Hi, next autumn we want a battery toy spider with eight legs that scurries across the floor by itself. It's for children of four and up, and parents will order it online as a small present, about 300,000 a year. There's no remote, just one switch: turn it on, put it down and it darts off, swerving a bit, at 0.3 m/s or more on a hard floor with fresh cells. It should look big, at least 170 mm across the legs, yet weigh no more than 55 g. We want a black body, a purple back and a green face, in colour that can't rub off, because worn paint comes back to us as returns.

It ships assembled in our standard mailer, 210 x 160 x 90 mm inside. Our other big source of returns is stripped drives: kids hold a leg while the toy runs, or twist the legs round by hand, and neither may break it. The test house drops it from 850 mm and pulls with 70 N on anything a child can grip. It runs at 4.5 V on three LR44 cells, which we already buy. They must sit behind something that only opens with a tool, with nothing loose to lose, to IEC 62115.

It has to leave the factory at $3 or less. The maker is a toy moulding shop with a hand assembly line. Its toolroom builds moulds with two side slides at most, and its people solder at benches only, never inside a half-built toy.

---

**What the floor and the child ask of the drive**

The mailer and the 170 mm minimum put the leg span between 170 and 210 mm; I take 190. The pieces add up to an estimated 40 to 46 g, and I size the drive for 46 g, or 0.45 N. There are four load cases: lifting the toy over its own legs, a child forcing a leg, a fall from 850 mm, and a 70 N pull.

**Eight legs that scurry**

| Option | At the brief's limits | Verdict |
|---|---|---|
| Eight cranked walking legs | Two pivots a leg make 16 wearing joints, plus cranks | Too much hand assembly for $3 |
| Hidden wheels, fixed legs | 20 mm wheels reach 0.3 m/s at 290 rpm | Works, but the legs are dead ornament |
| Four springy legs on each of two hubs | Two turning wheels without rims, no leg joints | Chosen |

The leg tips sweep a radius of about 56 mm. Each step is about 78 mm long and lifts the axle from 40.6 to about 56 mm, so the toy hops. Springy legs and uneven landings should make it swerve without steering.

The body would spin round the axle if nothing held it, so a tail drags behind and takes the motor's reaction.

**Lifting 46 g over a leg**

At landing the foot is about 38 mm ahead of the axle: 0.45 N × 38 mm = 17 mN m if the legs carry everything. The tail takes a share, which leaves an estimated 11.5 mN m.

Each cell has about 3 ohm inside and the motor 13.3 ohm, so the stall current is 4.5 V / 22.3 ohm = 0.2 A. After idle losses the motor gives 0.96 mN m.

| Drive | Stall torque at the axle | Verdict |
|---|---|---|
| Two stages, 10.7:1 | 10.3 mN m even without losses | Cannot lift the toy |
| Worm, 36.9:1, about 35% efficient | 12.4 mN m | Stops as soon as the cells age |
| Crown gear and two spur stages, 36.9:1, 70% | 24.9 mN m | Chosen |
| Two motors, one a side | More torque | 8 g more is 54 g before its gears, and nobody steers it |

Free speed is 177 rpm. Under 11.5 mN m it falls to about 95 rpm, or roughly 0.5 m/s.

The motor lies lengthwise above the axle, and its 9-tooth pinion drives a 28-tooth crown gear. Two 9:31 stages of module 0.4 follow, each on 8.0 mm centres. One 2.5 mm axle turns both wheels. It runs in greased bores of 2.62 mm, 2.4 mm long, near the hubs.

**A held or twisted leg**

A held leg stalls the motor at 0.2 A. A forced leg would load the teeth without limit, so the output gear drives through a spring-loaded face clutch on the axle, where it protects every gear. The spring presses with 1.8 N/mm × 3.2 mm = 5.8 N on six teeth with 45° flanks. With greased friction the clutch slips at about 37 mN m, above the motor's 25 and the estimated 33 of a hard landing. At 37 mN m the last mesh carries 37 / 6.2 = 6 N, about 25 MPa at the root of a 2 mm wide tooth. Acetal yields at about 60 MPa, so it bears that.

**Legs, hubs and tail**

Each leg is one nylon moulding that ends in a flat blade, thin in the direction in which it must spring. Its T-head lies in a hub pocket under a glued cap. In a straight 70 N pull the two shoulders, less their chamfers, see 70 / 3.0 mm² = 23 MPa, and the ABS hub yields at about 40. A pull along the axle loads the cap's glue instead, which is still to be worked out. Square axle ends keep both wheels in step, so all legs can stand at 45° and the toy packs 81 mm high.

The acetal tail slides easily. It ends in a web curved up like a ski.

**Colour without paint**

Every colour is its own moulding: black shells, a purple back panel and cowl, a green head and green soft fangs. The eyes keep the colour of the piece they stand on. The long fangs reach out in front, so they and the rest of the mouth are TPE.

**Pieces and how they are made**

At 300,000 a year every plastic piece is injection moulded.

| Pieces | Material | Process | What it asks of the shape |
|---|---|---|---|
| Shells, back panel, head, cowl, door, hubs, caps | ABS | Moulding | Walls of 1 to 1.2 mm on the shells and head, about 1° draft; slides only on upper shell (2), cowl (2) and head (1) |
| Mouth with fangs | TPE | Moulding | Cuffs cored from below |
| Legs, gear case halves | PA6 | Moulding | Leg parted in its middle plane |
| Tail, gears, clutch dog | Acetal (POM) | Moulding | Gears and dog gated in recesses or on faces that run free |
| Axle | 23MnB4 | Cold heading, knurl rolling, hardening, nickel plating | Round steps, one flange, square ends |
| Clutch spring | Spring steel | Coiling | Closed ends |
| Contacts | 301 stainless | Stamping, nickel plating | Leaf cut from the plate |

Bought: a 12 × 22 mm brushed motor, a slide switch, a capacitor, the cells, two 1.5 mm pins, five 2 × 6 tapping screws, a captive M2 screw and its insert.

**Cells and three leads**

The cells lie across the belly behind a 2 mm door, which hooks in on two tongues and closes with the captive screw. A short circuit is limited to 4.5 / 9 = 0.5 A by the cells themselves, so there is no fuse or board. Three leads join contacts, switch and motor. They are soldered at the bench, and two of them are pressed into notches in the rib that the motor rests on. None crosses a moving joint.

**Order of assembly and service**

1. Put spring, output gear and clutch dog on the axle; press the pinion on the motor and solder its capacitor.
2. Close the gear case round gears, axle and motor with one screw.
3. Fit insert, tail, contacts, switch and gearbox to the lower shell, with the leads already soldered.
4. Press on the mouth, close the upper shell with two screws, and add the head with one.
5. Press on the finished leg wheels, load the cells and shut the door.

The owner opens only the door. The pressed wheels are not meant to come off.

**Check against the brief**

| Target | Verdict |
|---|---|
| 0.3 m/s, swerving | To be tested; estimate 0.34 to 0.57 m/s on fresh cells |
| 170 mm across the legs | Met: 190 mm |
| 55 g | Met by estimate: 40 g nominal, 46 g at most |
| Mailer 210 × 160 × 90 mm | Met with the legs at 45°: 190 × 141 × 81 mm |
| Colour that can't rub off | Met: moulded in |
| Held or twisted leg | To be tested; clutch set to 37 mN m |
| 850 mm fall | To be tested; the motor's stop should bear 250 N against an estimated 190 N |
| 70 N pull | To be tested; estimates are 85 N for a wheel at its loosest fit and 80 N for the head's support, a thin margin. Creep in the ABS hub loosens the wheel further: work out its grip after storage, and add a catch if that is under 70 N |
| 4.5 V, three LR44 | Met |
| IEC 62115 | To be tested; tool-closed door, captive screw, polarity marks |
| Two slides, bench soldering | Met |
| $3 | Not costed; one motor, no board, no paint and moulded gears serve it, but parts, moulding and handwork must be priced before release |

These weak spots remain:

- Legs and tail are slender. They may stay bent after about 1.9 N and 1.3 N at their tips, so they give way in a fall instead of bearing it. This is open: the tail rod and the legs, at the hub as well as at the elbow, must get thicker, unless the buyer says that a bent leg isn't a broken one.
- Used cells slow the toy to perhaps 0.12 m/s. At 1.2 V and 7 ohm a cell it no longer starts.
- The cell bay has marks but no key, so a reversed stack runs the toy backward. Worse, a single reversed cell is charged by the other two and may leak, so the bay needs a key for each cell.

design.py (build123d, millimetres) builds the pieces and their assembly, and ends with product, the parts list, where each made piece names the folder of its shop programs. Its other words: bodies: what moves as one, the first standing still; joins: how the copies of a body hold; joints: a tree, each at 0 in the pose drawn; holds_by: the pair that keeps a setting, or hand, or load; stops: copies that meet at the end of a range; couples: gears, screws, belts and cables; rolls: how it runs on the floor; springs: their two ends; cables: drawn only; order: each copy with the way it comes from, and how far; show: about six seconds of the product at work; along: threaded on before the wire is fixed; wobbles: wheels off centre; yearly: how many are made in a year; spec: the ratings, loads, sizes and flows of such a product; turn: leaves its place by turning; lead: screwed in along its way; drives: what moves each axis; tolerances: datums, sizes and fits that matter, by piece. Part 1 of 2:

FILE: design.py
import math
from functools import cache

from build123d import *


# The body is drawn about the axle: X along it, Y toward the tail, Z up through the back. The shells part at Z = 0.
PITCH = 10  # the body stands nose down, its tail on the floor
AXLE_HEIGHT = 40.6
LEG_COUNT, LEG_PHASE = 4, 45
DRAFT = 1
PLAY, SLACK, LEAD_IN = 0.05, 0.12, 0.3  # a side: in small seats, and between large mouldings
FAR = 60  # longer than the body in any direction

# ---- Body skin: Y, half width, height and fullness of the back, depth and fullness of the belly
BODY_ROWS = [(-18.8, 7.4, 9.5, 2.1, 3.9, 1.8), (-16.3, 9.3, 13.2, 2.3, 4.6, 1.8), (-14, 10.9, 16.4, 2.6, 5.4, 1.8), (-11, 12.4, 18.6, 2.8, 6.6, 2),
             (-6, 13.9, 20.4, 3, 8.5, 2.3), (1, 14.8, 21.4, 2.9, 9.1, 3), (7, 15, 21.8, 2.8, 9.1, 3.1), (13, 14.5, 21.4, 2.7, 9, 3.1), (18, 13.5, 20.6, 2.8, 8.9, 3.1),
             (23, 12.1, 19.3, 3, 8.3, 3.1), (28, 10.2, 17.8, 3.2, 7.5, 3.1), (32.5, 8.1, 15.9, 3.3, 6.7, 3.1), (36, 6.3, 13.4, 3.4, 5.8, 3.1), (38.2, 4.6, 10.2, 3.2, 4.7, 3)]
BODY_FRONT, BODY_TOP, BODY_REAR = -18.4, 24, 37.6
WALL = 1
COLLAR_Z, COLLAR_R, COLLAR_W = 3.9, 9.1, 2.2

# ---- Armour: each layer stands so far above the skin. Plans are (X, Y) of the left half, flank outlines are (Y, Z).
SKIRT_RISE, ARMOUR_RISE, PLATE_RISE, RIDGE_RISE, CREST_RISE, HOLLOW_DEPTH = 0.4, 0.6, 1.1, 1.3, 1.45, 0.3
PANEL_PLAN = [(4.3, -19), (4.4, -16.2), (6.3, -13.5), (6.8, -11.8), (8.4, -10.1), (8.6, -7.8), (7.5, -6.4), (7.7, -4.9), (6.2, -3.2), (6.5, -0.4), (7.4, 1.4),
              (9.3, 4.3), (11.1, 7.6), (10.8, 11), (10.7, 15.4), (3.9, 24), (3.7, 27.2), (1.5, 27.2), (1.8, 21), (3.5, 18), (1.7, 15.2), (0, 11.2)]
ARMOUR_FLANK = [(-16.7, 9.6), (-14.2, 13.3), (-10.9, 15.5), (-6.7, 17.2), (-2.4, 18.5), (0.3, 16.6), (4.1, 14.1), (8.4, 11.8), (13.5, 10.1), (14.5, 8.6),
                (27, 11.8), (33.4, 11.8), (33.2, 26), (-16.6, 26)]
PLATE_PLAN = [(5.5, -1.8), (8.7, 1.3), (10.7, 3.2), (12.2, 5), (13.5, 6.8), (13.1, 11.2), (12.8, 16.1), (11.4, 19.4), (9.4, 22.8), (9.6, 27.2), (7.4, 32.6),
              (7.1, 28.2), (5.1, 25.8), (3.2, 23.4), (4.4, 19), (4.4, 5)]
CREST_PLAN = [(0, 9), (2.6, 14.8), (4.3, 18), (2.5, 21.2), (2.2, 26.6), (4.2, 27.6), (6.2, 29.4), (4.8, 31.6), (2.8, 30.4), (1.6, 32.6), (0, 33)]
CREST_STUDS = [(17.8, 20.7, 2.2), (28.6, 17.9, 2)]  # Y, Z, radius
RIDGE_FLANK = [(-10.7, 7.9), (-6.5, 10.8), (-2.8, 11.9), (2.2, 11.3), (8.1, 8.4), (13.1, 9), (19.6, 11.3), (27.6, 12.4), (27.8, 10.8), (20, 9.5), (13.4, 7.1),
               (7.8, 6.7), (1.9, 9.2), (-2.5, 9.7), (-5.9, 8.7), (-9.9, 6.8)]
SKIRT_FLANK = [(-16.9, 5.7), (-13.6, 6.3), (-10.1, 6.2), (-9.9, 7.6), (-6.1, 9.8), (2.2, 10.2), (8, 7.5), (7, 5.6), (2.6, 6.8), (-2.2, 6.8), (-5.8, 3.4), (-6.4, 0.6), (-16.9, 0.6)]
RAIL_FLANK = [(-17.4, 2.3), (-15.2, 3.1), (-12, 3.3), (-9.2, 2.2), (-8, 2.8), (-6.8, 2.1), (-3, 1.4), (-3, -1), (-17.4, -1)]
HOLLOW_FLANK = [(-6.8, 10.2), (-5.6, 12.2), (-2.7, 13.3), (-0.7, 15.3), (-2.5, 17.3), (-6.3, 16), (-10.3, 14.3), (-13.3, 12.3), (-15.5, 9), (-15.9, 9.5),
                (-13.7, 12.8), (-10.5, 14.8), (-6.5, 16.6), (-2.4, 18.8), (0.7, 16.7), (4.3, 14.3), (8.6, 12), (13.6, 10.4), (13.2, 8.4), (8.2, 7.8), (2.2, 10.6),
                (-2.5, 11.2)]  # it runs forward as a groove under the armour
ARMOUR_CORE = [(9.7, 21), (9.2, 24), (7.2, 28.4), (5.2, 32.2)]  # the armour is cored out behind the ledge
HOLLOW_BACKING = [(-7.5, 7.4), (14, 7.4), (14.4, 26), (-7.9, 26)]  # the wall is made up behind it
# Oval beads on the flank: from, to, diameter. Two ribs lie in the hollow, four knobs rise toward the rear.
BEADS = [((13.1, -4.4, 10.2), (11.3, 3, 16.4), 2.4), ((14.3, 6.6, 7), (13.4, 13.8, 11), 2), ((14.3, 13.4, 4.6), (12.9, 19.4, 7), 3.4),
         ((13.2, 18.4, 6.4), (11.1, 25.2, 9), 3.8), ((11.6, 23.8, 8.2), (8.8, 31, 10.4), 3.8), ((9.2, 29.6, 9.6), (6.2, 35.8, 12.8), 3.2)]
BEAD_ROOT = 4.5
BOSS_R, BOSS_ROOT_X, BOSS_X, NECK_D, NECK_X = 6.2, 13.3, 16, 7.4, 17.5  # six-sided boss and round neck, which lift out past the hub's skirt
BLISTER_AT, BLISTER_LEAN, BLISTER_TURN, BLISTER_SIZE, BLISTER_H = (6.3, 11.2, 20.4), 15, -10, (5.8, 8), 1.4
GROOVE_W, GROOVE_DEPTH = 0.35, 0.2
GROOVES = [[(0, 1), (3.8, 3.7), (4.7, 7.2)], [(3.8, 3.7), (5.9, 6.8)], [(6.5, -11.6), (7.2, -6.1)], [(6.8, 16), (7.2, 19.4)]]
PANEL_FLOOR, LEDGE_W, LEDGE_T, LEDGE_LOW, LEDGE_END = 9.3, 1.1, 0.9, 12.4, 20.5  # seat of the back panel
LEDGE_PLAN = [(3.2, -16), (5.9, -11.8), (6.5, -6.4), (5.2, -3.2), (5.6, -0.1), (9.8, 7.9), (9.7, 14.6), (4.6, 21), (2.4, 21), (4.5, 18), (0, 9)]
STRAP_Y, STRAP_W, PANEL_PEG_D, PANEL_PEG_Z = (-12.6, 8), 3.6, 1.5, (14, 18.2)

# ---- Head
HEAD_AT = (0, -22.6, 1)
FACE_R, COWL_R, HEAD_WALL = 9.15, 10.3, 1.2
HEAD_REAR = BODY_FRONT - 0.1
SMALL_EYES = [((2.3, -31.3, 2.9), 3.2), ((3.9, -29.1, 6.3), 2.4)]  # place on the face, diameter
COWL_EDGE = [(0, -23.2), (2.6, -24), (7.3, -26), (12, -26)]
TOP_EYE_AT, TOP_SOCKET_D, TOP_EYE_D, TOP_EYE_LIFT = (0, -30, 8.7), 5.5, 2.9, 10
SIDE_EYE_AT, SIDE_SOCKET_D, SIDE_EYE_D, SIDE_SOCKET_SPLAY, SIDE_EYE_SPLAY = (8.4, -30.3, 3.7), 6.9, 4.7, 11, 23
CHEEK_FLANK = [(-24.5, -1), (-22.4, 3.2), (-19.6, 4.6), (-18, 2.6), (-18, -1)]
COWL_PEG_X, COWL_PEG_D = 6.3, 1.5
MOUTH_T, MOUTH_GRIP, HEAD_PILOT_L = 2, 0.08, 0.8
CHIN_Y, CHIN_W, CHIN_T, CHIN_ROUND, CHIN_BOSS_D, CHIN_PEG_AT, CHIN_PEG_D = (-28.2, -16.2), 7.6, 1.2, 0.8, 5.6, (1.8, -26.6), 1.6
KEEL_X, KEEL_FLANK = (2.4, 3.55), [(-27.6, -3), (-24, -5.8), (-18, -7.2), (-10, -8.2), (-2, -8.6)]  # two keels carry the chin on the belly
# Long fang and its cuff: inner edge (X, Y), outer edge (X, Y), top, bottom
CUFF_ROWS = [(6.4, -20.6, 9.6, -19.4, -0.6, -4), (5, -23.8, 11.6, -21.4, -0.15, -6), (5, -26.6, 12.8, -23.4, -0.15, -6.8), (6.8, -29.2, 13.3, -25.4, -1.2, -6.8)]
FANG_ROWS = [(7.5, -27.4, 12.5, -24.2, -1.6, -6.3), (8.5, -30.2, 13.9, -27.6, -3.1, -8.7), (9.6, -32.6, 14.9, -31.2, -4.5, -10.3), (9.7, -35.8, 14.4, -36, -6.3, -11.4),
             (9.8, -35.4, 14, -35.6, -6.5, -11.1), (9.2, -40, 12.9, -40.4, -8.2, -12.3), (8.6, -43, 11.6, -43.8, -9.5, -12.9), (7.8, -44.8, 9.9, -45.8, -9.8, -12.6),
             (6.2, -46.6, 7.3, -47.7, -10.1, -12)]
CUFF_CORE_AT, CUFF_CORE_D = (8.7, -23.6, -1.5), 3.6  # each cuff is cored out from below
FANG_STEP = 4  # the row at which its claw begins
# Short fang: X, Y, Z, width, depth
PALP_ROWS = [(2.2, -30.4, -0.2, 2.4, 2.6), (2.4, -31.5, -0.8, 4, 4.6), (2.6, -32.5, -2, 5.4, 5.7), (2.7, -33.4, -4.2, 5.9, 6), (2.6, -34.3, -6.8, 5.4, 5.2),
             (2.4, -35.4, -9.3, 3.2, 3.2), (2.3, -36.1, -10.7, 1.2, 1.2)]

# ---- Leg: X along the axle, Y outward from it. Rows: X, Y, Z, width, thickness, fullness
THIGH_ROWS = [(20.95, 6, 0, 2.7, 2, 5), (21, 7.3, 0, 2.75, 2.1, 5), (21.3, 8.7, 0, 2.9, 2.5, 3.6), (21.8, 10.4, 0, 3, 2.8, 2.8), (23.35, 15, 0, 3.4, 3.3, 2),
              (25.1, 20, 0, 4.1, 4.3, 1.8), (27.4, 25, 0, 4.2, 4.5, 1.8), (30.2, 30, 0, 3.6, 3.8, 1.8), (33.3, 35, 0, 2.8, 2.6, 2.2), (36, 38.6, 0, 2.6, 2.2, 2.5)]
SHANK_ROWS = [(38.4, 39.8, 0, 3, 3.1, 3.5), (43, 40.1, 0, 3, 2.8, 3.5), (46.5, 41.3, 0, 3, 2.6, 3.5), (49.2, 44, 0, 3, 2.5, 3.5), (51.4, 47.8, 0, 3, 2, 3.5),
              (53.2, 50.9, 0, 2.8, 1.5, 3.5)]
BLADE_ROWS = [(53.2, 50.9, 0, 3, 1.55, 2.6), (57.5, 52.1, 0, 4, 1.55, 2.4), (64, 52.9, 0, 4.6, 2.5, 2.2), (70, 54, 0, 4.6, 2.2, 2.2), (76, 54.9, 0, 4.1, 1.5, 2.2),
              (81, 55.2, 0, 3.8, 1.2, 2.2), (87, 55.1, 0, 4.3, 1.3, 2.2), (91, 54.8, 0, 3.8, 1.4, 2.2), (93.9, 54.6, 0, 2.4, 1.2, 2), (95, 54.6, 0, 1.2, 0.7, 2)]
KNEE_AT, KNEE_D, KNEE_W, KNEE_DIMPLE_D = (37.3, 39.8), 5.5, 4.2, 1.6
ELBOW_AT, ELBOW_D, ELBOW_W = (53.2, 50.9), 1.7, 3.2
HOCK_AT, HOCK_D, HOCK_W = (55.9, 50.4), 3.4, 2.4
TEETH = [(84.1, 52.7), (85.9, 52.1), (87.8, 51.9), (89.7, 52.4), (91.6, 53.1)]  # their tips
TOOTH_ROOT_Y, TOOTH_RAKE, TOOTH_W = 54.9, 0.7, 2.7
GUM_ROWS = [(80.6, 54.9, 0, 1, 0.8, 2), (83.2, 54.5, 0, 2.4, 1.6, 2), (87, 54.2, 0, 3.1, 2.1, 2), (91, 54.3, 0, 2.5, 1.5, 2), (93.2, 54.4, 0, 1, 0.7, 2)]  # the pad that they stand on
HEEL_X, HEEL_Y, HEEL_W, TONGUE_W, TONGUE_END = (19.9, 22.1), (2.9, 4.7), 4.6, 2.9, 7  # T-head and tongue between hub and cap
HEEL_GRIP, HEEL_SUNK = 0.08, 0.06  # the T-head is pressed into its pocket, and ends under the hub's face

# ---- Hub and cap, along X
HUB_D, HUB_X, HUB_TAPER, HUB_ROUND, CAP_D, CAP_T = 14.8, 18.9, 0.05, 0.9, 14.2, 1.1
HUB_SLEEVE_D, HUB_SLEEVE_X, HUB_GRIP, SQUARE_GRIP = 4.8, 15, 0.04, 0.06  # press fits on the knurl and the square
HUB_SKIRT_D, HUB_SKIRT_X = (8.4, 10.4), 17.9
CAP_PEG_R, CAP_PEG_D, CAP_PEG_L = 5.6, 1.5, 1.4

# ---- Tail
TAIL_Y, TAIL_POST, TAIL_POST_Z = 8.4, 4, -7.2
TAIL_HEEL = [(9.2, -13.6), (11.4, -17.4)]  # the post's underside runs into the rod
TAIL_ROWS = [(0, 8.7, -12.7, 2.9, 2.6, 2), (0, 11.4, -17.4, 2.6, 2.4, 2), (0, 14.2, -23, 2.4, 2.3, 2), (0, 16.7, -28.5, 2.3, 2.2, 2), (0, 20.4, -34.2, 2.2, 2.1, 2),
             (0, 25, -38.7, 2.2, 2, 2), (0, 33.6, -43.8, 2.2, 1.9, 2), (0, 41, -46.7, 2.4, 1.9, 2), (0, 47, -48.3, 2.8, 1.9, 2), (0, 53, -49.5, 3.2, 1.9, 2)]
WEB_LOW, WEB_R, WEB_T = (69, -51.2), 75, 0.9  # the web is curved like a ski: its lowest point and its radius
WEB_ROOT_Y = 50
WEB_RIBS = [(0, 88.5), (7.3, 82), (8.1, 72.4)]  # their tips
WEB_RIB_D, WEB_FLARE = (1.8, 1.3), 1.15
WEB_SHEET_Y, WEB_THREAD_Y, WEB_THREAD_W, WEB_SAG = (77, 74.2, 70.4), (83.4, 79.6), 0.9, 0.9  # where sheet and outer thread meet the ribs

# ---- Drive: 36.9 : 1
MODULE, PRESSURE_ANGLE, SHIFT, BACKLASH, PINION_ADDENDUM = 0.4, 20, 0.4, 0.07, 0.9
PINION_TEETH, CROWN_TEETH, SECOND_TEETH, OUTPUT_TEETH = 9, 28, 31, 31
CROWN_AT = (-2.5, 10.7)
AXLE_D, AXLE_L, PIN_D, PIN_L, RUN, GRIP = 2.5, 41.6, 1.5, 16, 0.12, 0.06  # running play and press fit
PIN_SEAT_X = 8.2
SQUARE, SQUARE_L, AXLE_POINT = 1.7, 3.3, 0.3  # the axle's square ends set both leg wheels in step
DOG_SEAT_D, FLANGE_D, FLANGE_T = 2.7, 5.6, 0.9  # the dog passes the hub's knurl freely, and is pressed up to the flange
HUB_KNURL, DOG_KNURL = (15.2, 17.2), (-2.4, 2.6)  # their crests stand 0.03 proud
SEAT_BAND, BORE_BAND, END_BAND = 0.03, 0.035, 0.1  # each way: the axle's seats and squares, their bores and sockets, and the axle's ends
GEAR_W, THRUST_D, THRUST_H, BORE_LEAD_IN, PINION_GRIP = 2, 3.6, 0.2, 0.2, 0.05
WEB_RING, RECESS = (2.9, 4.4), 0.4  # the wheels are recessed, and gated there
GATE_D, GATE_WELL_D, GATE_WELL = 0.9, 2.2, 0.35  # pin gates, and the wells that take their stubs
SECOND_X, OUTPUT_X, DOG_X, FLANGE_X = -6.2, -1.6, -2.8, 4.4  # left faces
CROWN_X, CROWN_RING, CROWN_T = (-6.4, 1.64, 2.42), (5.5, 6.35), 1  # end of its pinion, tips and roots of its teeth
DOG_D, DOG_SLEEVE_D, DOG_TEETH, DOG_TOOTH_W, DOG_TOOTH_H, DOG_FLANK, DOG_RING = 7.8, 4.2, 6, 1.8, 0.5, 45, (2.7, 3.7)
SPRING_OD, SPRING_WIRE, SPRING_COILS, SPRING_FREE = 5.4, 0.5, 3, 7.2
GREASED = 0.15  # friction of gears, bearings and clutch in silicone grease
MOTOR_D, MOTOR_FLATS, MOTOR_L, MOTOR_SHAFT_D, MOTOR_NOSE_D, MOTOR_TAB_X = 12, 10, 22, 1.5, 4, 3.6
MOTOR_Y, PINION_L, PINION_END, PINION_GAP = 5.9, 2.6, 0.9, 1.5  # front face of the motor
CASE_X, CASE_WALL, CASE_CROWN_X, CASE_SLEEVE_Y = 6.5, 0.8, 3.8, 12.4  # inside half widths
ROOM_WHEEL_R, ROOM_DOG_R, ROOM_CROWN_R, ROOM_CROWN_HUB_R = 6.8, 4.3, 6.8, 2.9  # round the gears
CASE_SHOULDER_D, CASE_SHOULDER_X, CASE_BEARING_D, CASE_BEARING_X = 5.4, 12.9, 4.4, 14.8
CASE_PEGS, CASE_PEG_D, CASE_LUG_D, CASE_LUG_X = [(-12.6, -2), (5.4, 17.4)], 1.5, 3.4, 3.2
CASE_SCREW_AT, CASE_SCREW_X, CASE_BOSS_D, CASE_GUSSET_AT = (9.4, 2.5), 1.5, 4.4, (7.6, 4)

# ---- Supply
CELL_D, CELL_H, CELL_COUNT = 11.6, 5.4, 3  # LR44 to IEC 60086
BAY_AT, BAY_D, BAY_X, BAY_WALL = (18.2, -1.9), 12, 8.4, 1
NOTCH_X, NOTCH_Y, NOTCH_Z = (-7.2, -0.6), 26.8, 0.4  # room for a fingernail behind the cells
MARK_X, MARK_L, MARK_W, MARK_DEPTH = 4, 3.4, 0.8, 0.2  # plus and minus in the bay's roof, to IEC 62115
DOOR_Z, DOOR_T, DOOR_X, DOOR_Y = -8, 2, 9.3, (11.2, 31.2)  # its inner face
DOOR_WAIST_Y, DOOR_REAR_X, DOOR_ROUND, DOOR_SWING, FRAME_Y = 24.6, 6.4, 1, 12, 8.8
DOOR_TONGUE_X, DOOR_TONGUE_L, DOOR_RIB, DOOR_PLAY = (3.6, 7.2), 1.6, 1.6, 0.15
DOOR_SCREW_X, DOOR_SCREW_Y, DOOR_SCREW_L, DOOR_SCREW_PITCH = 3, 28, 6, 0.4  # off the middle, so that a driver passes the tail
DOOR_THREAD_L, DOOR_ENGAGED = 2.2, 2  # the screw floats 2.4 on its waist, and is clear of the insert after 2
DOOR_EAR_D, DOOR_EAR_Z, DOOR_WEB, DOOR_HOLE_D, DOOR_WAIST_D, FUNNEL_D = 5.4, -7, 1.4, 1.7, 1.5, 4
INSERT_D, INSERT_L = 3, 3  # M2 heat-set insert
CONTACT_X, CONTACT_T, CONTACT_W, CONTACT_Z = 9.55, 0.2, 7.8, (-7, 3.9)  # its back
CONTACT_TAB, CONTACT_HOLE_D = (2.8, 3.4), 1.5
LEAF_W, LEAF_SLOT, LEAF_ROOT, LEAF_L, LEAF_TIP, LEAF_R, LEAF_TURN, LEAF_K = 2.8, 0.4, 1.4, 6.6, 0.7, 0.85, 40, 0.5
LEAF_FREE = 10  # degrees that the tallest cells press the leaf back: 2.4 N with the plate's own give, and 0.9 N on cells of 5.0
SADDLE_Y, SADDLE_X, LEAD_X, LEAD_Z, LEAD_D = 22.4, 8.6, 7, 4.6, 0.6  # the motor's saddle has a notch for each contact's lead
SWITCH_SIZE, SWITCH_Y, SWITCH_TRAVEL, KNOB, SWITCH_PITCH = (8.5, 3.5, 3.7), 35.9, 2, 1.5, 2.5  # SS12D00 slide switch, its front face
CELL_VOLTS, CELL_OHMS, MOTOR_OHMS, MOTOR_IDLE_AMPS, MOTOR_NM_PER_AMP, EFFICIENCY = 1.5, 3, 13.3, 0.03, 0.0056, 0.7
BULKHEAD_Y = 15.6
STOP_GUSSET_W = 1  # behind the motor's stop
SCREW_D, SCREW_L, SCREW_PILOT, SCREW_CLEAR, SCREW_SINK_D, SCREW_BOSS_D = 2, 6, 1.6, 2.2, 4.2, 4
BODY_SCREW_AT, BODY_SCREW_Z, BODY_BOSS_Z = (10.5, 8.4), -2.3, -0.8
HEAD_SCREW_Z, TAIL_SCREW_Z = -3.9, -6

# ---- Sizes that follow
FIRST_CENTRES = MODULE * (PINION_TEETH + SECOND_TEETH) / 2
LAST_CENTRES = MODULE * (PINION_TEETH + OUTPUT_TEETH) / 2
_reach = math.hypot(*CROWN_AT)
_bearing = math.atan2(CROWN_AT[1], CROWN_AT[0]) + math.acos((LAST_CENTRES**2 + _reach**2 - FIRST_CENTRES**2) / (2 * LAST_CENTRES * _reach))
SECOND_AT = (LAST_CENTRES * math.cos(_bearing), LAST_CENTRES * math.sin(_bearing))
CROWN_BOSS_X = CROWN_X[2] + CROWN_T + THRUST_H + 0.15
SECOND_END_X = OUTPUT_X + GEAR_W + DOG_TOOTH_H + 0.2
PINION_ROOT_R = MODULE * (PINION_TEETH / 2 + SHIFT - 1.25)
DOOR_SEAT_Z = DOOR_EAR_Z - DOOR_WEB
INSERT_Z = DOOR_SEAT_Z + DOOR_SCREW_L - DOOR_ENGAGED
MOTOR_Z, MOTOR_REAR = CROWN_AT[1], MOTOR_Y + MOTOR_L
SPRING_FITTED = FLANGE_X - OUTPUT_X - GEAR_W
SIDES = (1, -1)
SLOPE = math.tan(math.radians(DRAFT))
RATIO = CROWN_TEETH * SECOND_TEETH * OUTPUT_TEETH / PINION_TEETH**3
VOLTS, LOOP_OHMS = CELL_COUNT * CELL_VOLTS, CELL_COUNT * CELL_OHMS + MOTOR_OHMS
STALL_TORQUE = (VOLTS / LOOP_OHMS - MOTOR_IDLE_AMPS) * MOTOR_NM_PER_AMP * RATIO * EFFICIENCY
FREE_SPEED = math.degrees((VOLTS - MOTOR_IDLE_AMPS * LOOP_OHMS) / MOTOR_NM_PER_AMP / RATIO)
# the clutch slips when its flanks lift the output gear against the spring and the friction in its teeth and bore
SPRING_RATE = 81500 * SPRING_WIRE**4 / (8 * (SPRING_OD - SPRING_WIRE) ** 3 * SPRING_COILS)
_lift = 2 / sum(DOG_RING) / math.tan(math.radians(DOG_FLANK) + math.atan(GREASED)) - 4 * GREASED / (MODULE * OUTPUT_TEETH * math.cos(math.radians(PRESSURE_ANGLE)))
SLIP_TORQUE = SPRING_RATE * (SPRING_FREE - SPRING_FITTED + DOG_TOOTH_H) / _lift / 1000
CONTACT_H = CONTACT_Z[1] - CONTACT_Z[0]
# the leaf rises from the contact's plate to the end of the cells
_rise, _arcs = CONTACT_X - CONTACT_T - CELL_COUNT * CELL_H / 2, 2 * LEAF_R + CONTACT_T
LEAF_ANGLE = math.degrees(math.asin((_rise - _arcs) / math.hypot(LEAF_L, _arcs)) + math.atan2(_arcs, LEAF_L))
LEAF_ARCS = [math.radians(a) * (LEAF_R + LEAF_K * CONTACT_T) for a in (LEAF_ANGLE, LEAF_TURN)]
LEAF_END = LEAF_ROOT + sum(LEAF_ARCS) + LEAF_L + LEAF_TIP


def eased(rows, count):
    """Rows at even steps, on curves that pass through the given ones without overshooting them."""
    steps = [math.dist(a[:3], b[:3]) for a, b in zip(rows, rows[1:])]
    rates = [[(v - u) / h for u, v in zip(a, b)] for a, b, h in zip(rows, rows[1:], steps)]
    slopes = [rates[0], *([2 * p * q / (p + q) if p * q > 0 else 0 for p, q in zip(a, b)] for a, b in zip(rates, rates[1:])), rates[-1]]
    out = []
    for i in range(count):
        s, k = i * sum(steps) / (count - 1), 0
        while k < len(steps) - 1 and s > steps[k]:
            s, k = s - steps[k], k + 1
        t, h = s / steps[k], steps[k]
        out.append([(1 + 2 * t) * (1 - t) ** 2 * a + t * (1 - t) ** 2 * h * p + t * t * (3 - 2 * t) * b + t * t * (t - 1) * h * q
                    for a, b, p, q in zip(rows[k], rows[k + 1], slopes[k], slopes[k + 1])])
    return out


def oval(angle, fullness):
    """A point of the unit superellipse: fullness 2 is a circle, 4 a rounded square."""
    c, s = math.cos(angle), math.sin(angle)
    r = (abs(c) ** fullness + abs(s) ** fullness) ** (-1 / fullness)
    return r * c, r * s


def limb(rows, across, count=14):
    """A smooth solid along the rows' centres; their width lies along across."""
    rows, wires = eased(rows, count), []
    for k, (*centre, wide, thick, fullness) in enumerate(rows):
        way = (Vector(*rows[min(k + 1, count - 1)][:3]) - Vector(*rows[max(k - 1, 0)][:3])).normalized()
        plane = Plane(tuple(centre), x_dir=Vector(across) - way * way.dot(Vector(across)), z_dir=way)
        ring = [oval(math.radians(30 + 30 * i), fullness) for i in range(12)]
        wires.append(Wire(Edge.make_spline([plane.from_local_coords((x * wide / 2, y * thick / 2)) for x, y in ring], periodic=True, parameters=list(range(13)))))
    return Solid.make_loft(wires)


@cache
def skin(rise=0.0, side=1):
    """The back (side 1) or the belly (side -1) as a solid, grown by rise. It runs a little past the parting and both ends."""
    rows, wires = eased(BODY_ROWS, 18), []
    for k, row in enumerate(rows):
        a, b = rows[max(k - 1, 0)], rows[min(k + 1, len(rows) - 1)]
        half, high = (row[i] + rise * min(math.hypot(1, (b[i] - a[i]) / (b[0] - a[0])), 1.6) for i in (1, 2 if side > 0 else 4))
        arch = [oval(math.radians(-12 + 12 * i), row[3 if side > 0 else 5]) for i in range(18)]
        points = [Vector(x * (half - 0.025 * z * high), row[0], side * z * high) for x, z in arch]
        wires.append(Wire([Edge.make_spline(points, parameters=list(range(18))), Edge.make_line(points[-1], points[0])]))
    return Solid.make_loft(wires)


def face_of(points, plane=Plane.XY):
    return plane * Face(Wire.make_polygon(points))


def both_halves(plan):
    """The whole plan from its left half."""
    return [*plan, *((-x, y) for x, y in reversed(plan) if x)]


def upright(plan, low=-FAR, high=FAR):
    """A prism along Z."""
    return Solid.extrude(face_of(plan, Plane.XY.offset(low)), (0, 0, high - low))


def crosswise(flank, left=-FAR, right=FAR):
    """A prism along X."""
    return Solid.extrude(face_of(flank, Plane.YZ.offset(left)), (right - left, 0, 0))


def block(x, y, z):
    """A box between two values on each axis."""
    return Solid.make_box(*(abs(b - a) for a, b in (x, y, z)), Plane((min(x), min(y), min(z))))


def rod(start, end, d, end_d=None):
    """A cylinder or cone between two points."""
    way = Vector(end) - Vector(start)
    plane = Plane(start, z_dir=way)
    return Solid.make_cone(d / 2, end_d / 2, way.length, plane) if end_d else Solid.make_cylinder(d / 2, way.length, plane)


def peg(root, tip, d):
    """A round peg with a lead-in at its tip."""
    with BuildPart() as pin:
        with BuildSketch(Plane(root, z_dir=Vector(tip) - Vector(root))):
            Circle(d / 2)
        extrude(amount=math.dist(root, tip))
        chamfer(pin.faces().sort_by_distance(tip)[0].edges(), LEAD_IN)
    return pin.part


def bead(start, end, d):
    """An oval bead on the left flank between two points."""
    # its sides run straight on into the skin
    a, b = Vector(start), Vector(end)
    wide, tall = (d / 2 * math.hypot(1, rise / (b.Y - a.Y)) for rise in (b.X - a.X, b.Z - a.Z))
    outline = [(-BEAD_ROOT, 1.1), (-BEAD_ROOT / 2, 1.07), *(oval(math.radians(turn), 2) for turn in range(80, -81, -32)), (-BEAD_ROOT / 2, -1.07), (-BEAD_ROOT, -1.1)]
    wires = []
    for t, f in ((0, 0.3), (0.1, 0.65), (0.28, 0.92), (0.5, 1), (0.72, 0.92), (0.9, 0.65), (1, 0.3)):
        points = [a + (b - a) * t + Vector(x * wide * f if x > 0 else x, 0, z * tall * f) for x, z in outline]
        wires.append(Wire([Edge.make_spline(points, parameters=[0, 1.5, *range(3, 9), 9.5, 11]), Edge.make_line(points[-1], points[0])]))
    return Solid.make_loft(wires)


def pair(shape):
    """A feature of the left side and its twin on the right."""
    return [shape, shape.mirror(Plane.YZ)]


def trunk(inset=0.0, side=1):
    """All between the drafted end faces of a shell, on its side of the parting."""
    lean, front, rear, low = FAR * SLOPE, BODY_FRONT + inset, BODY_REAR - inset, -side * inset / 2
    return crosswise([(front, low), (rear, low), (rear - lean, side * FAR), (front + lean, side * FAR)])


def panel_plan(grow=0.0):
    """The outline of the back panel, grown or shrunk all round."""
    corners, grown = [Vector(p) for p in both_halves(PANEL_PLAN)], []
    for a, b, c in zip(corners[-1:] + corners, corners, corners[1:] + corners[:1]):
        m, n = (way.normalized().cross(Vector(0, 0, 1)) for way in (b - a, c - b))
        grown.append(b + (m + n) * (grow / max(1 + m.dot(n), 0.5)))
    return Wire.make_polygon(grown)


def panel_prism(grow=0.0, floor=PANEL_FLOOR):
    """The room of the back panel, drafted upward."""
    return Solid.make_loft([Pos(0, 0, z) * panel_plan(grow + (z - BODY_TOP + 6) * 0.7 * SLOPE) for z in (floor, BODY_TOP)], ruled=True)


@cache
def collar():
    """The ring round the neck."""
    with BuildPart() as ring:
        with BuildSketch(Plane((0, BODY_FRONT + 0.15, COLLAR_Z), x_dir=(0, 0, -1), z_dir=(0, 1, 0))):
            Circle(COLLAR_R)
        extrude(amount=COLLAR_W)
        fillet(ring.edges().filter_by(GeomType.CIRCLE).sort_by(Axis.Y)[0], 0.7)
    return ring.part


@cache
def axle_boss():
    """The six-sided boss over the left end of the axle."""
    with BuildPart() as boss:
        for x, radius in ((BOSS_ROOT_X, BOSS_R + 0.1), (BOSS_X - 0.3, BOSS_R), (BOSS_X + 0.3, BOSS_R - 1.6)):
            with BuildSketch(Plane.YZ.offset(x)):
                RegularPolygon(radius, 6)
        loft(ruled=True)
    return boss.part


@cache
def axle_neck():
    """The round neck behind the left hub."""
    with BuildPart() as neck:
        with BuildSketch(Plane.XZ):
            Polygon((BOSS_ROOT_X, 0), (NECK_X, 0), (NECK_X, 1), (NECK_X - 0.15, NECK_D / 2), (BOSS_ROOT_X, NECK_D / 2), align=None)
        revolve(axis=Axis.X)
    return neck.part


def axle_way():
    """The seats of the gear case's bearings, and room for the hubs' sleeves."""
    return [rod((-NECK_X, 0, 0), (NECK_X, 0, 0), CASE_BEARING_D + 2 * PLAY), *pair(rod((CASE_BEARING_X - 0.2, 0, 0), (FAR, 0, 0), HUB_SLEEVE_D + 0.8))]


def knob_way():
    reach, half = (KNOB + SWITCH_TRAVEL) / 2 + 0.35, KNOB / 2 + 0.25
    return block((-reach, reach), (SWITCH_Y - 1, FAR), (-half, half))


def rib(x, y, foot, tip):
    """A drafted rib along Z, of that plan at its tip."""
    g = abs(tip - foot) * 0.6 * SLOPE
    plan = lambda g, z: Wire.make_polygon([(x[0] - g, y[0] - g, z), (x[1] + g, y[0] - g, z), (x[1] + g, y[1] + g, z), (x[0] - g, y[1] + g, z)])
    return Solid.make_loft([plan(g, foot), plan(0, tip)], ruled=True)


def post(x, y, foot, tip, d):
    """A drafted boss or cored hole along Z, of that diameter at its tip."""
    return rod((x, y, foot), (x, y, tip), d + 2 * abs(tip - foot) * 0.8 * SLOPE, d)


def bearing_pads(foot, tip):
    """They carry the gear case's bearings and stop its shoulders"""
    return pair(rib((CASE_SHOULDER_X + 0.1, BOSS_X), (-NECK_D / 2 + 0.3, NECK_D / 2 - 0.3), foot, tip))


def armour_core(grow=0.0):
    """The room under the rear armour, which keeps the wall even there"""
    plan = [(x + grow, y + grow * (y > LEDGE_END + 1)) for x, y in ARMOUR_CORE]
    return skin(ARMOUR_RISE - WALL + grow) & upright(both_halves(plan), LEDGE_LOW - 2)


@cache
def make_upper_shell():
    top = BODY_TOP
    with BuildPart() as fittings:
        x, y = BODY_SCREW_AT
        add(pair(post(x, y, top, -1, SCREW_BOSS_D)))
        add(pair(rib((x, 16), (y - WALL / 2, y + WALL / 2), top, -1)))
        add(bearing_pads(top, -1))
        # the bulkhead keeps the motor and both contacts down
        add(rib((-16, 16), (BULKHEAD_Y - 0.5, BULKHEAD_Y + 0.5), top, CONTACT_Z[1] + 0.1))
        motor_top, side = MOTOR_Z + MOTOR_FLATS / 2 + SLACK, MOTOR_D / 2 + 0.3
        arch = both_halves([(CONTACT_X - 0.25, 0), (CONTACT_X - 0.35, 5.6), (side + 0.2, 7), (side, motor_top - 2.2), (side - 2.2, motor_top)])
        extrude(face_of(arch, Plane.XZ.offset(-BULKHEAD_Y)), amount=1, both=True, mode=Mode.SUBTRACT)
        # a short rib with a lead-in stops the motor, well above its leads, and a gusset ties it to the roof for a fall on the rear; two pads keep the switch down
        stop, low = MOTOR_REAR + 0.3, motor_top - 2.8
        add(rib((-1.4, 1.4), (stop, stop + 1.2), top, low) - crosswise([(stop - 0.1, low - 0.1), (stop + 0.6, low - 0.1), (stop - 0.1, low + 1)]))
        add(rib((-STOP_GUSSET_W / 2, STOP_GUSSET_W / 2), (stop + WALL, BODY_REAR), top, low))
        add(pair(rib((2.2, 3.2), (SWITCH_Y - 1.2, BODY_REAR - 0.9), top, SWITCH_SIZE[2] / 2 + SLACK)))
    with BuildPart() as seat:  # the ledge and the two straps under the back panel
        add(panel_prism(LEDGE_W, LEDGE_LOW))
        with BuildSketch(Plane.XY.offset(LEDGE_LOW)):
            add(face_of(both_halves(LEDGE_PLAN)))
            with Locations((0, LEDGE_END)):
                Rectangle(FAR, FAR, align=(Align.CENTER, Align.MIN))
            with Locations(*((0, y) for y in STRAP_Y)):
                Rectangle(FAR, STRAP_W, mode=Mode.SUBTRACT)
        extrude(amount=top, mode=Mode.SUBTRACT)
        add(skin(-WALL - 0.1 - LEDGE_T), mode=Mode.SUBTRACT)
    with BuildPart() as room:
        add(skin(-WALL) & trunk(WALL))
        add(armour_core())
        backing = crosswise(HOLLOW_BACKING) - panel_prism(LEDGE_W / 2, LEDGE_LOW) - skin(-WALL - HOLLOW_DEPTH + 0.1)
        for feature in (backing, seat.part, fittings.part):
            add(feature, mode=Mode.SUBTRACT)
    with BuildPart() as shell:
        add(skin())
        add(crosswise(HOLLOW_FLANK) - skin(-HOLLOW_DEPTH), mode=Mode.SUBTRACT)
        add(skin(SKIRT_RISE) & crosswise(SKIRT_FLANK))
        add(skin(ARMOUR_RISE) & crosswise(ARMOUR_FLANK))
        for plate in pair(upright(PLATE_PLAN, 12)):
            add(skin(PLATE_RISE) & plate)
        add(skin(CREST_RISE) & upright(both_halves(CREST_PLAN), 15))
        add([Pos(0, y, z) * Rot(0, 90, 0) * Solid.make_sphere(r) for y, z, r in CREST_STUDS])
        for flank in (RIDGE_FLANK, RAIL_FLANK):
            add(skin(RIDGE_RISE) & crosswise(flank))
        for start, end, d in BEADS:
            add(pair(bead(start, end, d)))
        add([collar(), *pair(axle_boss() + axle_neck())])
        add(trunk(), mode=Mode.INTERSECT)
        add(room.part, mode=Mode.SUBTRACT)
        add(pair(peg((*BODY_SCREW_AT, 0), (*BODY_SCREW_AT, BODY_BOSS_Z), SCREW_BOSS_D - 0.2)))  # spigots in the lower shell
        add(panel_prism() - skin(-WALL - 0.1), mode=Mode.SUBTRACT)
        add(block((-2.5, 2.5), (HEAD_REAR - 1.8, BODY_FRONT + 0.6), (0, 1.2)))  # tongue under the head's rear wall
        add([*axle_way(), knob_way()], mode=Mode.SUBTRACT)
        add(pair(rod((*BODY_SCREW_AT, BODY_BOSS_Z), (*BODY_SCREW_AT, 12), SCREW_PILOT, SCREW_PILOT - 0.24)), mode=Mode.SUBTRACT)
        add([rod((0, y, z - 1), (0, y, top), PANEL_PEG_D + 0.1) for y, z in zip(STRAP_Y, PANEL_PEG_Z)], mode=Mode.SUBTRACT)
    return shell.part


@cache
def make_back_panel():
    with BuildPart() as grooves:
        with BuildSketch(Plane.XY.offset(10)):
            for (x0, y0), (x1, y1) in [((0, BODY_FRONT + COLLAR_W - 0.3), (0, 13)), *(step for line in GROOVES for step in zip(line, line[1:]))]:
                for side in SIDES if x1 else (1,):
                    with Locations((side * (x0 + x1) / 2, (y0 + y1) / 2)):
                        Rectangle(math.hypot(x1 - x0, y1 - y0) + 0.2, GROOVE_W, rotation=math.degrees(math.atan2(y1 - y0, side * (x1 - x0))))
        extrude(amount=20)
        add(skin(-GROOVE_DEPTH), mode=Mode.SUBTRACT)
    with BuildPart() as blister:
        for z, f in ((-0.9, 1.12), (0.2, 1), (BLISTER_H - 0.45, 0.86), (BLISTER_H - 0.1, 0.7), (BLISTER_H, 0.5)):
            with BuildSketch(Plane.XY.offset(z)):
                Ellipse(BLISTER_SIZE[1] * f / 2, BLISTER_SIZE[0] * f / 2, rotation=90)
        loft()
        with Locations((-0.3, 0, BLISTER_H)):
            Box(GROOVE_W, BLISTER_SIZE[1] * 0.6, 2 * GROOVE_DEPTH, mode=Mode.SUBTRACT)
    with BuildPart() as panel:
        add(skin())
        add(grooves.part, mode=Mode.SUBTRACT)
        add(pair(Pos(BLISTER_AT) * Rot(0, BLISTER_LEAN, 0) * Rot(0, 0, BLISTER_TURN) * blister.part))
        add(collar())
        add(Pos(0, 0, PLAY) * panel_prism(-SLACK), mode=Mode.INTERSECT)
        add(trunk(), mode=Mode.INTERSECT)
        add(skin(-WALL - 0.07), mode=Mode.SUBTRACT)
        add([peg((0, y, z + 2.7), (0, y, z), PANEL_PEG_D) for y, z in zip(STRAP_Y, PANEL_PEG_Z)])
    return panel.part


def ball(radius):
    """A ball about the middle of the head."""
    return Pos(HEAD_AT) * Rot(-90, 0, 0) * Rot(0, 0, 90) * Solid.make_sphere(radius)


def upper_head(inset=0.0):
    """All above the parting and before the head's drafted rear face."""
    rear = HEAD_REAR - inset
    return crosswise([(-FAR, -inset), (rear, -inset), (rear - FAR * math.tan(math.radians(0.6)), FAR), (-FAR, FAR)])


def dome(place, way, d, height):
    """An eye: a ball whose cap, d across, stands so high above place."""
    radius = (d * d / 4 + height * height) / (2 * height)
    plane = Plane(place, z_dir=way)
    return plane * (Pos(0, 0, height - radius) * Rot(0, 90, 0) * Solid.make_sphere(radius) & block((-d, d), (-d, d), (-0.5, d)))


def cowl_pegs(grow=0.0):
    return pair(peg((COWL_PEG_X, HEAD_AT[1] - 6.9 - 10 * grow, SIDE_EYE_AT[2]), (COWL_PEG_X, HEAD_AT[1] - 3.6 + 12 * grow, SIDE_EYE_AT[2]), COWL_PEG_D + grow))


@cache
def make_head():
    with BuildPart() as head:
        add(Pos(HEAD_AT) * Rot(0, 0, 90) * Solid.make_sphere(FACE_R))
        for place, d in SMALL_EYES:
            way = (Vector(place) - Vector(HEAD_AT)).normalized()
            on_face = Vector(HEAD_AT) + way * (FACE_R - 0.12)
            add(pair(dome(on_face, way, d, 0.3 * d)))
        add(upper_head(), mode=Mode.INTERSECT)
        add(Pos(HEAD_AT) * Rot(0, 0, 90) * Solid.make_sphere(FACE_R - HEAD_WALL) & upper_head(HEAD_WALL), mode=Mode.SUBTRACT)
        # the boss passes through the mouth into its seat in the chin, and takes the front screw; the notch holds the upper shell down
        tip = -MOUTH_T - HEAD_PILOT_L
        add(post(0, HEAD_AT[1], HEAD_AT[2] + FACE_R - 0.7, tip, SCREW_BOSS_D))
        chamfer(head.edges().sort_by(Axis.Z)[0], LEAD_IN)
        add(rod((0, HEAD_AT[1], tip), (0, HEAD_AT[1], 8), SCREW_PILOT, SCREW_PILOT - 0.2), mode=Mode.SUBTRACT)
        add(block((-2.6, 2.6), (HEAD_REAR - 1.5, HEAD_REAR + 1), (-1, 1.2)), mode=Mode.SUBTRACT)
        add([socket_seat(2 * PLAY), *cowl_pegs(0.1)], mode=Mode.SUBTRACT)
    return head.part


def heading(splay, lift=0.0):
    """Forward, turned outward by splay and upward by lift."""
    a, b = math.radians(splay), math.radians(lift)
    return Vector(math.sin(a) * math.cos(b), -math.cos(a) * math.cos(b), math.sin(b))


def socket(mouth, way, look, length, d, rear_d, eye_d):
    """An eye in its tube. The tube points along way, its mouth and the eye along look."""
    mouth = Vector(mouth)
    with BuildPart() as tube:
        add(rod(mouth + way * 1.5, mouth - way * length, d, rear_d))
        split(bisect_by=Plane(mouth, z_dir=look), keep=Keep.BOTTOM)
        fillet(tube.faces().sort_by(Axis(mouth, look))[-1].edges(), 0.4)
        add(rod(mouth + look * 0.1, mouth - look * 0.5, d - 1.2, eye_d + 0.1), mode=Mode.SUBTRACT)
        add(dome(mouth - look * 0.45, look, eye_d - 0.2, 0.27 * eye_d))
    return tube.part


def socket_seat(grow=0.0):
    """The spot face on the head under the middle eye's tube"""
    mouth, look = Vector(TOP_EYE_AT), heading(0, TOP_EYE_LIFT)
    return rod(mouth + look, mouth - look * (1.1 + grow), TOP_SOCKET_D + 1 + grow, TOP_SOCKET_D + 0.3 + grow)


def hood(radius, flare):
    """A half ball over the face that runs on to the rear as a cone."""
    y, z = HEAD_AT[1:]
    with BuildPart() as solid:
        with BuildSketch(Plane.YZ):
            with BuildLine():
                CenterArc((y, z), radius, 180, 90)
                Polyline((y, z - radius), (HEAD_REAR + 1, z - radius - flare), (HEAD_REAR + 1, z), (y - radius, z))
            make_face()
        revolve(axis=Axis(HEAD_AT, (0, 1, 0)))
    return solid.part


@cache
def make_cowl():
    y, z = HEAD_AT[1:]
    with BuildPart() as cowl:
        add(hood(COWL_R, -0.2))
        add(upright([*both_halves(COWL_EDGE[::-1]), (-12, -FAR), (12, -FAR)]), mode=Mode.SUBTRACT)
        add(socket(TOP_EYE_AT, heading(0), heading(0, TOP_EYE_LIFT), y - TOP_EYE_AT[1], TOP_SOCKET_D, TOP_SOCKET_D + 0.5, TOP_EYE_D))
        add(rod((0, y, TOP_EYE_AT[2]), (0, HEAD_REAR + 0.5, TOP_EYE_AT[2]), TOP_SOCKET_D + 0.5, TOP_SOCKET_D - 1))
        add(pair(socket(SIDE_EYE_AT, heading(SIDE_SOCKET_SPLAY), heading(SIDE_EYE_SPLAY), 10.5, SIDE_SOCKET_D, SIDE_SOCKET_D - 0.4, SIDE_EYE_D)))
        add(crosswise(CHEEK_FLANK) & hood(COWL_R + 0.6, -0.2))
        add(upper_head() & crosswise([(y, 0), (y + FAR, FAR * SLOPE), (y, FAR), (y - FAR, FAR * SLOPE)]), mode=Mode.INTERSECT)
        add(hood(FACE_R + 1.5 * PLAY, 0.05) - socket_seat(), mode=Mode.SUBTRACT)
        add(cowl_pegs())
    return cowl.part


def faceted(rows, bevel):
    """A fang or cuff: six-sided sections, widest at the outer shoulder and narrow below."""
    corners = [(0, 0.1), (bevel, 0), (0.92, 0.2), (1, 0.6), (0.8, 1), (0.12, 0.9)]  # outward and downward, as shares of the section
    return Solid.make_loft([Wire.make_polygon([(x0 + (x1 - x0) * s, y0 + (y1 - y0) * s, top + (bottom - top) * t) for s, t in corners])
                            for x0, y0, x1, y1, top, bottom in eased(rows, 9)])


@cache
def make_mouth():
    with BuildPart() as palp:
        for x, y, z, wide, deep in eased(PALP_ROWS, 12):
            with BuildSketch(Plane.XY.offset(z)):
                with Locations((x, y)):
                    Ellipse(deep / 2, wide / 2, rotation=90)
        loft()
    with BuildPart() as mouth:
        add(rod((0, HEAD_AT[1], 1), (0, HEAD_AT[1], -MOUTH_T), 2 * FACE_R + 0.5, 2 * FACE_R - 0.7))
        add(pair(faceted(CUFF_ROWS, 0.55)))
        for rows in (FANG_ROWS[:FANG_STEP], FANG_ROWS[FANG_STEP:]):
            add(pair(faceted(rows, 0.45)))
        add(pair(palp.part))
        add(block((-FAR, FAR), (-FAR, HEAD_REAR), (-FAR, 0)), mode=Mode.INTERSECT)
        add(pair(post(*CUFF_CORE_AT[:2], -10, CUFF_CORE_AT[2], CUFF_CORE_D)), mode=Mode.SUBTRACT)
        with Locations((0, HEAD_AT[1], 0)):
            Hole(SCREW_BOSS_D / 2 + 0.1)
        with Locations(*((side * CHIN_PEG_AT[0], CHIN_PEG_AT[1], 0) for side in SIDES)):
            Hole((CHIN_PEG_D - MOUTH_GRIP) / 2)  # they grip the chin's pegs
    return mouth.part


def drum(at, d, width, dimple=0.0):
    """A knuckle: drafted both ways from the leg's middle plane."""
    r, h = d / 2, width / 2
    half = [(r - 0.08, h), *([(dimple / 2, h), (dimple / 4, h - 0.3), (0, h - 0.3)] if dimple else [(0, h)])]
    section = face_of([*((x, -z) for x, z in reversed(half)), (r, 0), *half], Plane.XZ)
    section = section.fillet_2d(0.18 * d, section.vertices().group_by(Axis.X)[-2])
    return Pos(*at) * Solid.revolve(section, 360, Axis.Z)

@cache
def make_leg():
    across = (0, 0, 1)
    with BuildPart() as leg:
        add(limb(THIGH_ROWS, across, 30))
        add(drum(KNEE_AT, KNEE_D, KNEE_W, KNEE_DIMPLE_D))
        add(limb(SHANK_ROWS, across))
        add(drum(ELBOW_AT, ELBOW_D, ELBOW_W))
        add(limb(BLADE_ROWS, across, 26))
        add(drum(HOCK_AT, HOCK_D, HOCK_W, HOCK_D / 3))
        add(limb(GUM_ROWS, across, 10))
        for x, y in TEETH:
            root, tip = Vector(x - TOOTH_RAKE, TOOTH_ROOT_Y), Vector(x, y)
            add(limb([(*(root + (tip - root) * t), TOOTH_W * f, 2.5 * g, 2) for t, f, g in ((0, 1, 1), (0.5, 0.85, 0.8), (0.85, 0.55, 0.45), (1, 0.3, 0.24))], across, 6))
        with BuildSketch(Plane.YZ.offset(HEEL_X[0])):
            with Locations((HEEL_Y[0], 0)):
                Rectangle(HEEL_Y[1] - HEEL_Y[0], HEEL_W, align=(Align.MIN, Align.CENTER))
                Rectangle(TONGUE_END - HEEL_Y[0], TONGUE_W, align=(Align.MIN, Align.CENTER))
        heel = extrude(amount=HEEL_X[1] - HEEL_X[0] - HEEL_SUNK, mode=Mode.PRIVATE)
        add(heel.chamfer(LEAD_IN, None, [e for e in heel.edges().group_by(Axis.X)[0] if e.center().Y < HEEL_Y[1] + 0.01 and (e.length > 1 or abs(e.center().Z) > 0)]))
    return leg.part


def web_z(y):
    """The height of the web's middle surface."""
    return WEB_LOW[1] + WEB_R - math.sqrt(WEB_R**2 - (y - WEB_LOW[0]) ** 2) if y > WEB_LOW[0] else WEB_LOW[1] + (y - WEB_LOW[0]) ** 2 / (2 * WEB_R) * 0.9


def on_rib(k, y):
    x, tip = WEB_RIBS[k]
    return Vector(x * ((y - WEB_ROOT_Y) / (tip - WEB_ROOT_Y)) ** WEB_FLARE, y)


@cache
def make_tail():
    with BuildPart() as web:
        with BuildSketch(Plane.XY.offset(WEB_LOW[1] - 2)):
            with BuildLine():
                corners = [on_rib(k, y) for k, y in enumerate(WEB_SHEET_Y)]
                for a, b in zip(corners, corners[1:]):
                    SagittaArc(a, b, -WEB_SAG)
                Polyline(corners[-1], on_rib(2, WEB_ROOT_Y + 11), (0, WEB_ROOT_Y + 2), corners[0])
            make_face()
            with BuildLine():
                a, b = (on_rib(k, y) for k, y in enumerate(WEB_THREAD_Y))
                c, d = (on_rib(k, y + 1.2 * WEB_THREAD_W) for k, y in enumerate(WEB_THREAD_Y))
                SagittaArc(a, b, -WEB_SAG)
                SagittaArc(c, d, -WEB_SAG)
                Line(a, c)
                Line(b, d)
            make_face()
            mirror(about=Plane.YZ)
        extrude(amount=8)
        with BuildSketch(Plane.YZ):
            with BuildLine():
                stations = range(WEB_ROOT_Y - 2, 92, 4)
                upper, lower = (Spline([(y, web_z(y) + side * WEB_T / 2) for y in stations]) for side in SIDES)
                Line(upper @ 0, lower @ 0)
                Line(upper @ 1, lower @ 1)
            make_face()
        extrude(amount=12, both=True, mode=Mode.INTERSECT)
    with BuildPart() as root:  # square post in the belly
        with BuildSketch(Plane.XY.offset(TAIL_POST_Z)):
            with Locations((0, TAIL_Y)):
                RectangleRounded(TAIL_POST, TAIL_POST, 1.2)
        extrude(amount=TAIL_HEEL[1][1] - TAIL_POST_Z, taper=-0.6)
        chamfer(root.faces().sort_by(Axis.Z)[-1].edges(), LEAD_IN)
        add(crosswise([(0, TAIL_HEEL[0][1]), *TAIL_HEEL, (TAIL_HEEL[1][0], -FAR), (0, -FAR)]), mode=Mode.SUBTRACT)
    with BuildPart() as tail:
        add(limb(TAIL_ROWS, (1, 0, 0), 24))
        add(web.part)
        for k, (x, tip) in enumerate(WEB_RIBS):
            rows = []
            for t in (0, 0.25, 0.5, 0.75, 0.94, 1):
                y = WEB_ROOT_Y + 1 + 0.7 * k + t * (tip - WEB_ROOT_Y - 1 - 0.7 * k)
                d = (WEB_RIB_D[0] - 0.12 * k + t * (WEB_RIB_D[1] - WEB_RIB_D[0] + 0.12 * k)) * (0.65 if t == 1 else 1)
                rows.append((on_rib(k, y).X, y, web_z(y), d, d, 2))
            spoke = limb(rows, (1, 0, 0), 16)
            add(pair(spoke) if x else spoke)
        add(root.part)
        add(rod((0, TAIL_Y, TAIL_POST_Z), (0, TAIL_Y, TAIL_SCREW_Z - SCREW_L - 0.5), SCREW_PILOT), mode=Mode.SUBTRACT)
    return tail.part


def cell_room(grow=0.0, x=BAY_X):
    """The cell bay: round above the cells' axis, drafted toward the door."""
    (y, z), r = BAY_AT, BAY_D / 2 + grow
    with BuildPart() as room:
        with BuildSketch(Plane.YZ):
            with BuildLine():
                CenterArc((y, z), r, 0, 180)
                Polyline((y - r, z), (y - r - 0.08, DOOR_Z - DOOR_T), (y + r + 0.08, DOOR_Z - DOOR_T), (y + r, z))
            make_face()
        extrude(amount=x + 0.2, both=True)
        extrude(face_of([(-x - 0.15, -10), (x + 0.15, -10), (x - 0.05, 6), (-x + 0.05, 6)] if not grow else [(-x - 0.2, -10), (x + 0.2, -10), (x, 6), (-x, 6)], Plane.XZ),
                amount=FAR, both=True, mode=Mode.INTERSECT)
    return room.part


def leaf_windows():
    """Each lets a contact's leaf down into the bay, as far out as it stands when free."""
    return pair(rib((BAY_X - 1.8, CONTACT_X - 0.15), (BAY_AT[0] - LEAF_W / 2 - 0.5, BAY_AT[0] + LEAF_W / 2 + 0.5), BAY_D / 2, CONTACT_Z[0]))


def nail_notch(grow=0.0):
    """Room behind the cells, to hook the first one out."""
    with BuildPart() as notch:
        for z, out in ((DOOR_Z - 0.5 + 1.2 * grow, grow), (NOTCH_Z + grow, grow - (NOTCH_Z - DOOR_Z) * SLOPE)):
            with BuildSketch(Plane.XY.offset(z)):
                with Locations((sum(NOTCH_X) / 2, (BAY_AT[0] + NOTCH_Y) / 2)):
                    RectangleRounded(NOTCH_X[1] - NOTCH_X[0] + 2 * out, NOTCH_Y - BAY_AT[0] + 2 * out, 2 + out)
        loft(ruled=True)
    return notch.part


def polarity_marks():
    """Plus at the left end of the bay's roof, minus at the right."""
    with BuildPart() as marks:
        with BuildSketch(Plane.XY.offset(BAY_AT[1])):
            with Locations(*((side * MARK_X, BAY_AT[0]) for side in SIDES)):
                Rectangle(MARK_L, MARK_W)
            with Locations((MARK_X, BAY_AT[0])):
                Rectangle(MARK_W, MARK_L)
        extrude(amount=BAY_D)
        add(rod((-BAY_X, *BAY_AT), (BAY_X, *BAY_AT), BAY_D + 2 * MARK_DEPTH), mode=Mode.INTERSECT)
    return marks.part


def door_plan(grow=0.0, front=DOOR_Y[0]):
    """The outline of the door, grown all round; it narrows toward the rear with the belly."""
    outline = face_of(both_halves([(DOOR_X + grow, front - grow), (DOOR_X + grow, DOOR_WAIST_Y + grow / 5), (DOOR_REAR_X + 0.65 * grow, DOOR_Y[1] + grow)]))
    return outline.fillet_2d(DOOR_ROUND + grow / 2, outline.vertices())


def door_outline(grow=0.0):
    return Solid.extrude(Pos(0, 0, DOOR_Z) * door_plan(grow), (0, 0, -DOOR_T - grow))


def door_tongues(grow=0.0):
    """Their roots run back into the door's front rib."""
    x = (DOOR_TONGUE_X[0] - grow, DOOR_TONGUE_X[1] + grow)
    return pair(block(x, (DOOR_Y[0] - DOOR_TONGUE_L - grow, BAY_AT[0] - BAY_D / 2 + 1), (DOOR_Z, DOOR_Z + DOOR_RIB + grow)))


def door_ear(grow=0.0):
    """The boss on the door that takes the screw's head."""
    return rod((DOOR_SCREW_X, DOOR_SCREW_Y, DOOR_Z), (DOOR_SCREW_X, DOOR_SCREW_Y, DOOR_EAR_Z), DOOR_EAR_D + 2 * grow, DOOR_EAR_D - 0.4 + 2 * grow)
